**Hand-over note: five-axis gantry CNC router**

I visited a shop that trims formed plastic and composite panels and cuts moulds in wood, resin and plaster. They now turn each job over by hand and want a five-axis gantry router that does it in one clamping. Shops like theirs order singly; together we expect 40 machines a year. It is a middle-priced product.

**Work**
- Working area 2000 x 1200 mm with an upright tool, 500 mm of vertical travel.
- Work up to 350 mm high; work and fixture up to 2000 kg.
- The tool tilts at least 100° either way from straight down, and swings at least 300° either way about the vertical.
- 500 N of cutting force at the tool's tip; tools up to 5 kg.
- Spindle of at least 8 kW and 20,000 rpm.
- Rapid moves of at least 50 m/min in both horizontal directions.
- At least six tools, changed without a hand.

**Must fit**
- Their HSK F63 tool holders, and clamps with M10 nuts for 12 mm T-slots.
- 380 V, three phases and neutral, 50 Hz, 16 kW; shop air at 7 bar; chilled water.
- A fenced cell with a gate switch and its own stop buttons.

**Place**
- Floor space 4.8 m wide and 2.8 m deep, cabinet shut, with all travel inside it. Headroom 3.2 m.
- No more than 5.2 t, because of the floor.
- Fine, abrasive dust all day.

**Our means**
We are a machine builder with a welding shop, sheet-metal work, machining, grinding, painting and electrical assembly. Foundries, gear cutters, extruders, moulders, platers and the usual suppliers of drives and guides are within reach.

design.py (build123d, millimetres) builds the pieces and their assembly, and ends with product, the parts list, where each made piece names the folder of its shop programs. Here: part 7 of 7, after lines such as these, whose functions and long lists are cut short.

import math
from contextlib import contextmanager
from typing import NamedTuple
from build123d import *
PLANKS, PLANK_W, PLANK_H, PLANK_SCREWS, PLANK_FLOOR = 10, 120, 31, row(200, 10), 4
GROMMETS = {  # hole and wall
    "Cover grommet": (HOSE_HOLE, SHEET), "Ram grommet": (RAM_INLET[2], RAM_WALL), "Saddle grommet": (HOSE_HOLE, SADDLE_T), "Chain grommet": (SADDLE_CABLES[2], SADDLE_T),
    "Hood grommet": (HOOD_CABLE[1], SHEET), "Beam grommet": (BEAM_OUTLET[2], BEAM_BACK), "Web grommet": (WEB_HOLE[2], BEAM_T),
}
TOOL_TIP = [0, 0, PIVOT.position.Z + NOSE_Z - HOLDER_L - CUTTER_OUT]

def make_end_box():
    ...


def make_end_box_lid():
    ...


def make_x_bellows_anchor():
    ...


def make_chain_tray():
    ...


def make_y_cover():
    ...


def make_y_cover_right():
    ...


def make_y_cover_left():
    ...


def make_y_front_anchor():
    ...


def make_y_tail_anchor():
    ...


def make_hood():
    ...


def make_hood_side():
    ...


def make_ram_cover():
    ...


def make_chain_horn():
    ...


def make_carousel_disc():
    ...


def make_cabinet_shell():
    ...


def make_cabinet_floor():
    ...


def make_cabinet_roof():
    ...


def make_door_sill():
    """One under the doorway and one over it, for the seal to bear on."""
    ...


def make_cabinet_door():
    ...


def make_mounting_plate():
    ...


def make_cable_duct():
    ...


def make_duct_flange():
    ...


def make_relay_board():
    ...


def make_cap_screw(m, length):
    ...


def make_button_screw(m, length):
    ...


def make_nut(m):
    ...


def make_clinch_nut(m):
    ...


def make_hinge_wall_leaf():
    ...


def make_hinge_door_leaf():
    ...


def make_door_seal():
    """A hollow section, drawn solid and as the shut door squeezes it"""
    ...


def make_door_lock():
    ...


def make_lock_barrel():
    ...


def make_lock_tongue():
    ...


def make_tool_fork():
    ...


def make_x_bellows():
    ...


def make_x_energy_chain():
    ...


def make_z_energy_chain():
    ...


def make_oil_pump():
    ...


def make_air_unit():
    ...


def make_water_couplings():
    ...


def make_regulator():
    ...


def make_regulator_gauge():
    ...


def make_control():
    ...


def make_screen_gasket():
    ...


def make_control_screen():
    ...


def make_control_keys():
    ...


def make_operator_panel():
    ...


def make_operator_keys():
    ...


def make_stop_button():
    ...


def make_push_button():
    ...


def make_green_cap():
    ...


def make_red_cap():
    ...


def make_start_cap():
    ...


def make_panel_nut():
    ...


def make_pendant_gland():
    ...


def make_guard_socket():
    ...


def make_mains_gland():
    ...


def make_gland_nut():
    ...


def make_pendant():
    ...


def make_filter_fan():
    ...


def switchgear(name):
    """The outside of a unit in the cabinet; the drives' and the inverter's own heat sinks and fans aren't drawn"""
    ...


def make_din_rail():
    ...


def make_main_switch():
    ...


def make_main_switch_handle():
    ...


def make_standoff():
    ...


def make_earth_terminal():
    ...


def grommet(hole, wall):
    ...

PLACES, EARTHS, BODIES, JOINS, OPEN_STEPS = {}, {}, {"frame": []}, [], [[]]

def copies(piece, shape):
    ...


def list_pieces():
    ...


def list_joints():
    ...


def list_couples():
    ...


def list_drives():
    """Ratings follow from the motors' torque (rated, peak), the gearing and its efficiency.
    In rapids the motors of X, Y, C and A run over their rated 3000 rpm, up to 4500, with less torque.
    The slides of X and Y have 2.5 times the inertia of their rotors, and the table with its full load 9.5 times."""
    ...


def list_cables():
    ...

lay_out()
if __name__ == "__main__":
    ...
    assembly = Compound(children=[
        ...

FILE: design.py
        *copies("Carousel disc", make_carousel_disc()),  # Carousel disc
        *copies("Tool fork", make_tool_fork()),  # Tool fork
        *copies("Hood", make_hood()),  # Hood
        *copies("Hood side", make_hood_side()),  # Hood side
        *copies("Hood grommet", grommet(*GROMMETS["Hood grommet"])),  # Hood grommet
        *copies("Beam grommet", grommet(*GROMMETS["Beam grommet"])),  # Beam grommet
        *copies("Chain tray", make_chain_tray()),  # Chain tray
        *copies("X energy chain", make_x_energy_chain()),  # X energy chain
        *copies("Water couplings", make_water_couplings()),  # Water couplings
        *copies("Air unit", make_air_unit()),  # Air unit
        *copies("Oil pump", make_oil_pump()),  # Oil pump
        *copies("Z energy chain", make_z_energy_chain()),  # Z energy chain
        *copies("Chain horn", make_chain_horn()),  # Chain horn
        *copies("Ram grommet", grommet(*GROMMETS["Ram grommet"])),  # Ram grommet
        *copies("Ram cover", make_ram_cover()),  # Ram cover
        *copies("Cover grommet", grommet(*GROMMETS["Cover grommet"])),  # Cover grommet
        *copies("Regulator", make_regulator()),  # Regulator
        *copies("Regulator gauge", make_regulator_gauge()),  # Regulator gauge
        *copies("Push button", make_push_button()),  # Push button
        *copies("Green cap", make_green_cap()),  # Green cap
        *copies("Panel nut", make_panel_nut()),  # Panel nut

        *copies("X bellows anchor", make_x_bellows_anchor()),  # X bellows anchor
        *copies("X bellows", make_x_bellows()),  # X bellows
        *copies("End box", make_end_box()),  # End box
        *copies("End box lid", make_end_box_lid()),  # End box lid
        *copies("Y tail anchor", make_y_tail_anchor()),  # Y tail anchor
        *copies("Y cover", make_y_cover()),  # Y cover
        *copies("Y cover left", make_y_cover_left()),  # Y cover left
        *copies("Y cover right", make_y_cover_right()),  # Y cover right
        *copies("Y front anchor", make_y_front_anchor()),  # Y front anchor
        *copies("Cable duct", make_cable_duct()),  # Cable duct
        *copies("Duct flange", make_duct_flange()),  # Duct flange
        *copies("Cabinet floor", make_cabinet_floor()),  # Cabinet floor
        *copies("Cabinet shell", make_cabinet_shell()),  # Cabinet shell
        *copies("Mounting plate", make_mounting_plate()),  # Mounting plate
        *copies("Cabinet roof", make_cabinet_roof()),  # Cabinet roof
        *copies("Axis drive", switchgear("Axis drive")),  # Axis drive
        *copies("Head drive", switchgear("Head drive")),  # Head drive
        *copies("Spindle inverter", switchgear("Spindle inverter")),  # Spindle inverter
        *copies("Power supply", switchgear("Power supply")),  # Power supply
        *copies("Contactor", switchgear("Contactor")),  # Contactor
        *copies("Line filter", switchgear("Line filter")),  # Line filter
        *copies("Main breaker", switchgear("Main breaker")),  # Main breaker
        *copies("DIN rail", make_din_rail()),  # DIN rail
        *copies("Safety relay", switchgear("Safety relay")),  # Safety relay
        *copies("Branch breakers", switchgear("Branch breakers")),  # Branch breakers
        *copies("Braking resistor", switchgear("Braking resistor")),  # Braking resistor
        *copies("Earth block", switchgear("Earth block")),  # Earth block
        *copies("Neutral block", switchgear("Neutral block")),  # Neutral block
        *copies("Standoff", make_standoff()),  # Standoff
        *copies("Relay board", make_relay_board()),  # Relay board
        *copies("Earth terminal", make_earth_terminal()),  # Earth terminal
        *copies("Main switch handle", make_main_switch_handle()),  # Main switch handle
        *copies("Main switch", make_main_switch()),  # Main switch
        *copies("Control", make_control()),  # Control
        *copies("Screen gasket", make_screen_gasket()),  # Screen gasket
        *copies("Control screen", make_control_screen()),  # Control screen
        *copies("Control keys", make_control_keys()),  # Control keys
        *copies("Operator panel", make_operator_panel()),  # Operator panel
        *copies("Operator keys", make_operator_keys()),  # Operator keys
        *copies("Stop button", make_stop_button()),  # Stop button
        *copies("Start cap", make_start_cap()),  # Start cap
        *copies("Red cap", make_red_cap()),  # Red cap
        *copies("Filter fan", make_filter_fan()),  # Filter fan
        *copies("Pendant gland", make_pendant_gland()),  # Pendant gland
        *copies("Mains gland", make_mains_gland()),  # Mains gland
        *copies("Gland nut", make_gland_nut()),  # Gland nut
        *copies("Guard socket", make_guard_socket()),  # Guard socket
        *copies("Pendant", make_pendant()),  # Pendant
        *copies("Cabinet door", make_cabinet_door()),  # Cabinet door
        *copies("Door sill", make_door_sill()),  # Door sill
        *copies("Door seal", make_door_seal()),  # Door seal
        *copies("Hinge wall leaf", make_hinge_wall_leaf()),  # Hinge wall leaf
        *copies("Hinge door leaf", make_hinge_door_leaf()),  # Hinge door leaf
        *copies("Door lock", make_door_lock()),  # Door lock
        *copies("Lock barrel", make_lock_barrel()),  # Lock barrel
        *copies("Lock tongue", make_lock_tongue()),  # Lock tongue
        *copies("Clinch nut M4", make_clinch_nut(4)),  # Clinch nut M4
        *copies("Clinch nut M5", make_clinch_nut(5)),  # Clinch nut M5
        *copies("Button screw M4x8", make_button_screw(4, 8)),  # Button screw M4x8
        *copies("Button screw M4x12", make_button_screw(4, 12)),  # Button screw M4x12
        *copies("Button screw M5x10", make_button_screw(5, 10)),  # Button screw M5x10
        *copies("Cap screw M3x6", make_cap_screw(3, 6)),  # Cap screw M3x6
        *copies("Cap screw M4x12", make_cap_screw(4, 12)),  # Cap screw M4x12
        *copies("Cap screw M4x16", make_cap_screw(4, 16)),  # Cap screw M4x16
        *copies("Cap screw M4x25", make_cap_screw(4, 25)),  # Cap screw M4x25
        *copies("Cap screw M4x30", make_cap_screw(4, 30)),  # Cap screw M4x30
        *copies("Cap screw M5x10", make_cap_screw(5, 10)),  # Cap screw M5x10
        *copies("Cap screw M5x16", make_cap_screw(5, 16)),  # Cap screw M5x16
        *copies("Cap screw M5x20", make_cap_screw(5, 20)),  # Cap screw M5x20
        *copies("Cap screw M5x25", make_cap_screw(5, 25)),  # Cap screw M5x25
        *copies("Cap screw M6x12", make_cap_screw(6, 12)),  # Cap screw M6x12
        *copies("Cap screw M6x16", make_cap_screw(6, 16)),  # Cap screw M6x16
        *copies("Cap screw M6x20", make_cap_screw(6, 20)),  # Cap screw M6x20
        *copies("Cap screw M6x25", make_cap_screw(6, 25)),  # Cap screw M6x25
        *copies("Cap screw M6x90", make_cap_screw(6, 90)),  # Cap screw M6x90
        *copies("Cap screw M8x25", make_cap_screw(8, 25)),  # Cap screw M8x25
        *copies("Cap screw M8x30", make_cap_screw(8, 30)),  # Cap screw M8x30
        *copies("Cap screw M8x40", make_cap_screw(8, 40)),  # Cap screw M8x40
        *copies("Cap screw M8x80", make_cap_screw(8, 80)),  # Cap screw M8x80
        *copies("Cap screw M10x25", make_cap_screw(10, 25)),  # Cap screw M10x25
        *copies("Cap screw M10x35", make_cap_screw(10, 35)),  # Cap screw M10x35
        *copies("Cap screw M10x40", make_cap_screw(10, 40)),  # Cap screw M10x40
        *copies("Cap screw M10x45", make_cap_screw(10, 45)),  # Cap screw M10x45
        *copies("Cap screw M10x50", make_cap_screw(10, 50)),  # Cap screw M10x50
        *copies("Cap screw M10x100", make_cap_screw(10, 100)),  # Cap screw M10x100
        *copies("Cap screw M12x16", make_cap_screw(12, 16)),  # Cap screw M12x16
        *copies("Cap screw M12x40", make_cap_screw(12, 40)),  # Cap screw M12x40
        *copies("Cap screw M12x55", make_cap_screw(12, 55)),  # Cap screw M12x55
        *copies("Cap screw M16x40", make_cap_screw(16, 40)),  # Cap screw M16x40
        *copies("Cap screw M16x45", make_cap_screw(16, 45)),  # Cap screw M16x45
        *copies("Nut M6", make_nut(6)),  # Nut M6
        *copies("Nut M12", make_nut(12)),  # Nut M12
        *copies("Nut M16", make_nut(16)),  # Nut M16
    ])

    product = {
        "name": "Five-axis gantry router 1220",
        "yearly": 40,
        "pieces": list_pieces(),
        "bodies": BODIES,
        # Frames are MAG welded, sheet covers TIG. Seats and pads are finished after welding, the X rails' on a slideway grinder.
        "joins": JOINS,
        "tolerances": {"together": [["Carousel disc", "Carousel shaft"]]},
        "joints": list_joints(),
        "couples": list_couples(),
        "drives": list_drives(),
        "tools": [{"on": "Cutter-1", "at": TOOL_TIP, "payload_kg": 5}],
        # The bellows carry nothing: they are screwed to both bodies and fold between them
        "slings": [["X bellows-1", "frame", "saddle"], ["X bellows-2", "frame", "saddle"], ["Y front bellows-1", "frame", "table"], ["Y rear bellows-1", "frame", "table"]],
        # 380 V three-phase with neutral, 50 A: mains cable 5 x 10 mm2, main switch, main breaker, filter, contactor. Behind the contactor stand
        #   breaker C32 and the inverter (25 A; spindle, 20 A: 4 x 6 mm2 to the ram's power box, and four single cores on to its plug),
        #   breaker C16 and three axis drives (20 A peak; Y, X, Z; 4 x 1.5 mm2),
        #   breaker C10 and, on 220 V, three head drives (9.3 A peak; C, A, carousel; 4 x 0.75 mm2).
        #   Each servo has one hybrid cable for power, earth, encoder and brake. One braking resistor serves the inverter, and one the axis drives.
        # Neutral: the main switch's fourth pole, the filter, the neutral block, and from there the head drives and the power supply.
        # Earth: the mains' earth core ends on the earth block. Wires run from it to the filter, inverter, drives, resistors and power supply,
        #   to the mounting plate, and through the chains to table, saddle and ram; straps bond the door and the bed.
        # 24 V, 15 A, of which 10 are used: breaker C4 ahead of the contactor feeds the power supply, and that the control, console, pendant, fans,
        #   safety relay, relay board, and the six drives' control side, whose outputs lift the brakes of Z (on motor and screw), C and A (2.4 A).
        #   Board inputs: X, Y and Z limits, carousel home, tool setter, air pressure, water flow, and by the ram's junction box the release button
        #   and the spindle's sensors (tool clamped, drawbar open, standstill, thermal switch). Outputs: drawbar, air blast, table air, oil pump.
        # Stop, category 1: the stop buttons of console and pendant, the off button, and the fence's gate switch and stop buttons (guard socket) open
        #   the safety relay. Its instant contacts have all drives brake under power: X and the empty table stand within 0.2 s, the loaded table
        #   within 0.5 s, and the spindle within 1.5 s. After 2 s its delayed contacts drop the contactor and the torque inputs; the brakes close.
        #   A drive that trips shorts its motor's windings. The control brakes ahead of each end of travel; switches and buffers catch a slow overrun.
        # Air, 7 bar from the shop: service unit, tank; at 4 bar the two cylinders carry 1320 N, nine tenths of the ram.
        #   Two regulators and valves on the ram feed the drawbar and the air blast, and a valve on the table its air rail.
        #   For service the ram is lowered, the service unit locked off, and the tank's cock opened.
        # Water, 4 l/min at 1.5 bar in hoses of bore 6: from the shop's chiller through the coupling block, both chains and the head to the spindle, and back.
        "cables": list_cables(),
        "order": OPEN_STEPS[0],
        "carries": [{"on": [f"T-slot plank-{k + 1}" for k in range(PLANKS)], "newtons": 20000}],
        "show": [
            {"move": {"X": -700, "Y": -500, "Z": -300, "A": 40, "C": -60, "spindle": 1440}, "seconds": 1.5},
            {"move": {"X": 0, "Y": 200, "Z": -200, "A": 75, "C": 90, "spindle": 2880}, "seconds": 1.5},
            {"move": {"X": 700, "Y": -300, "Z": -320, "A": -50, "C": 200, "spindle": 4320, "carousel": 135}, "seconds": 1.5},
            {"move": {"X": 1150, "Y": -100, "Z": -250, "A": 0, "C": 0}, "seconds": 1.5},
            {"move": {"X": 0, "Y": 0, "Z": 0, "carousel": 0}, "seconds": 1.5},
        ],
        "spec": {"grams": 4700000, "volts": 380, "watts": 16000, "loads": [{"on": "Cutter-1", "at": TOOL_TIP, "newtons": 500, "way": [1, 0, 0]}]},
    }
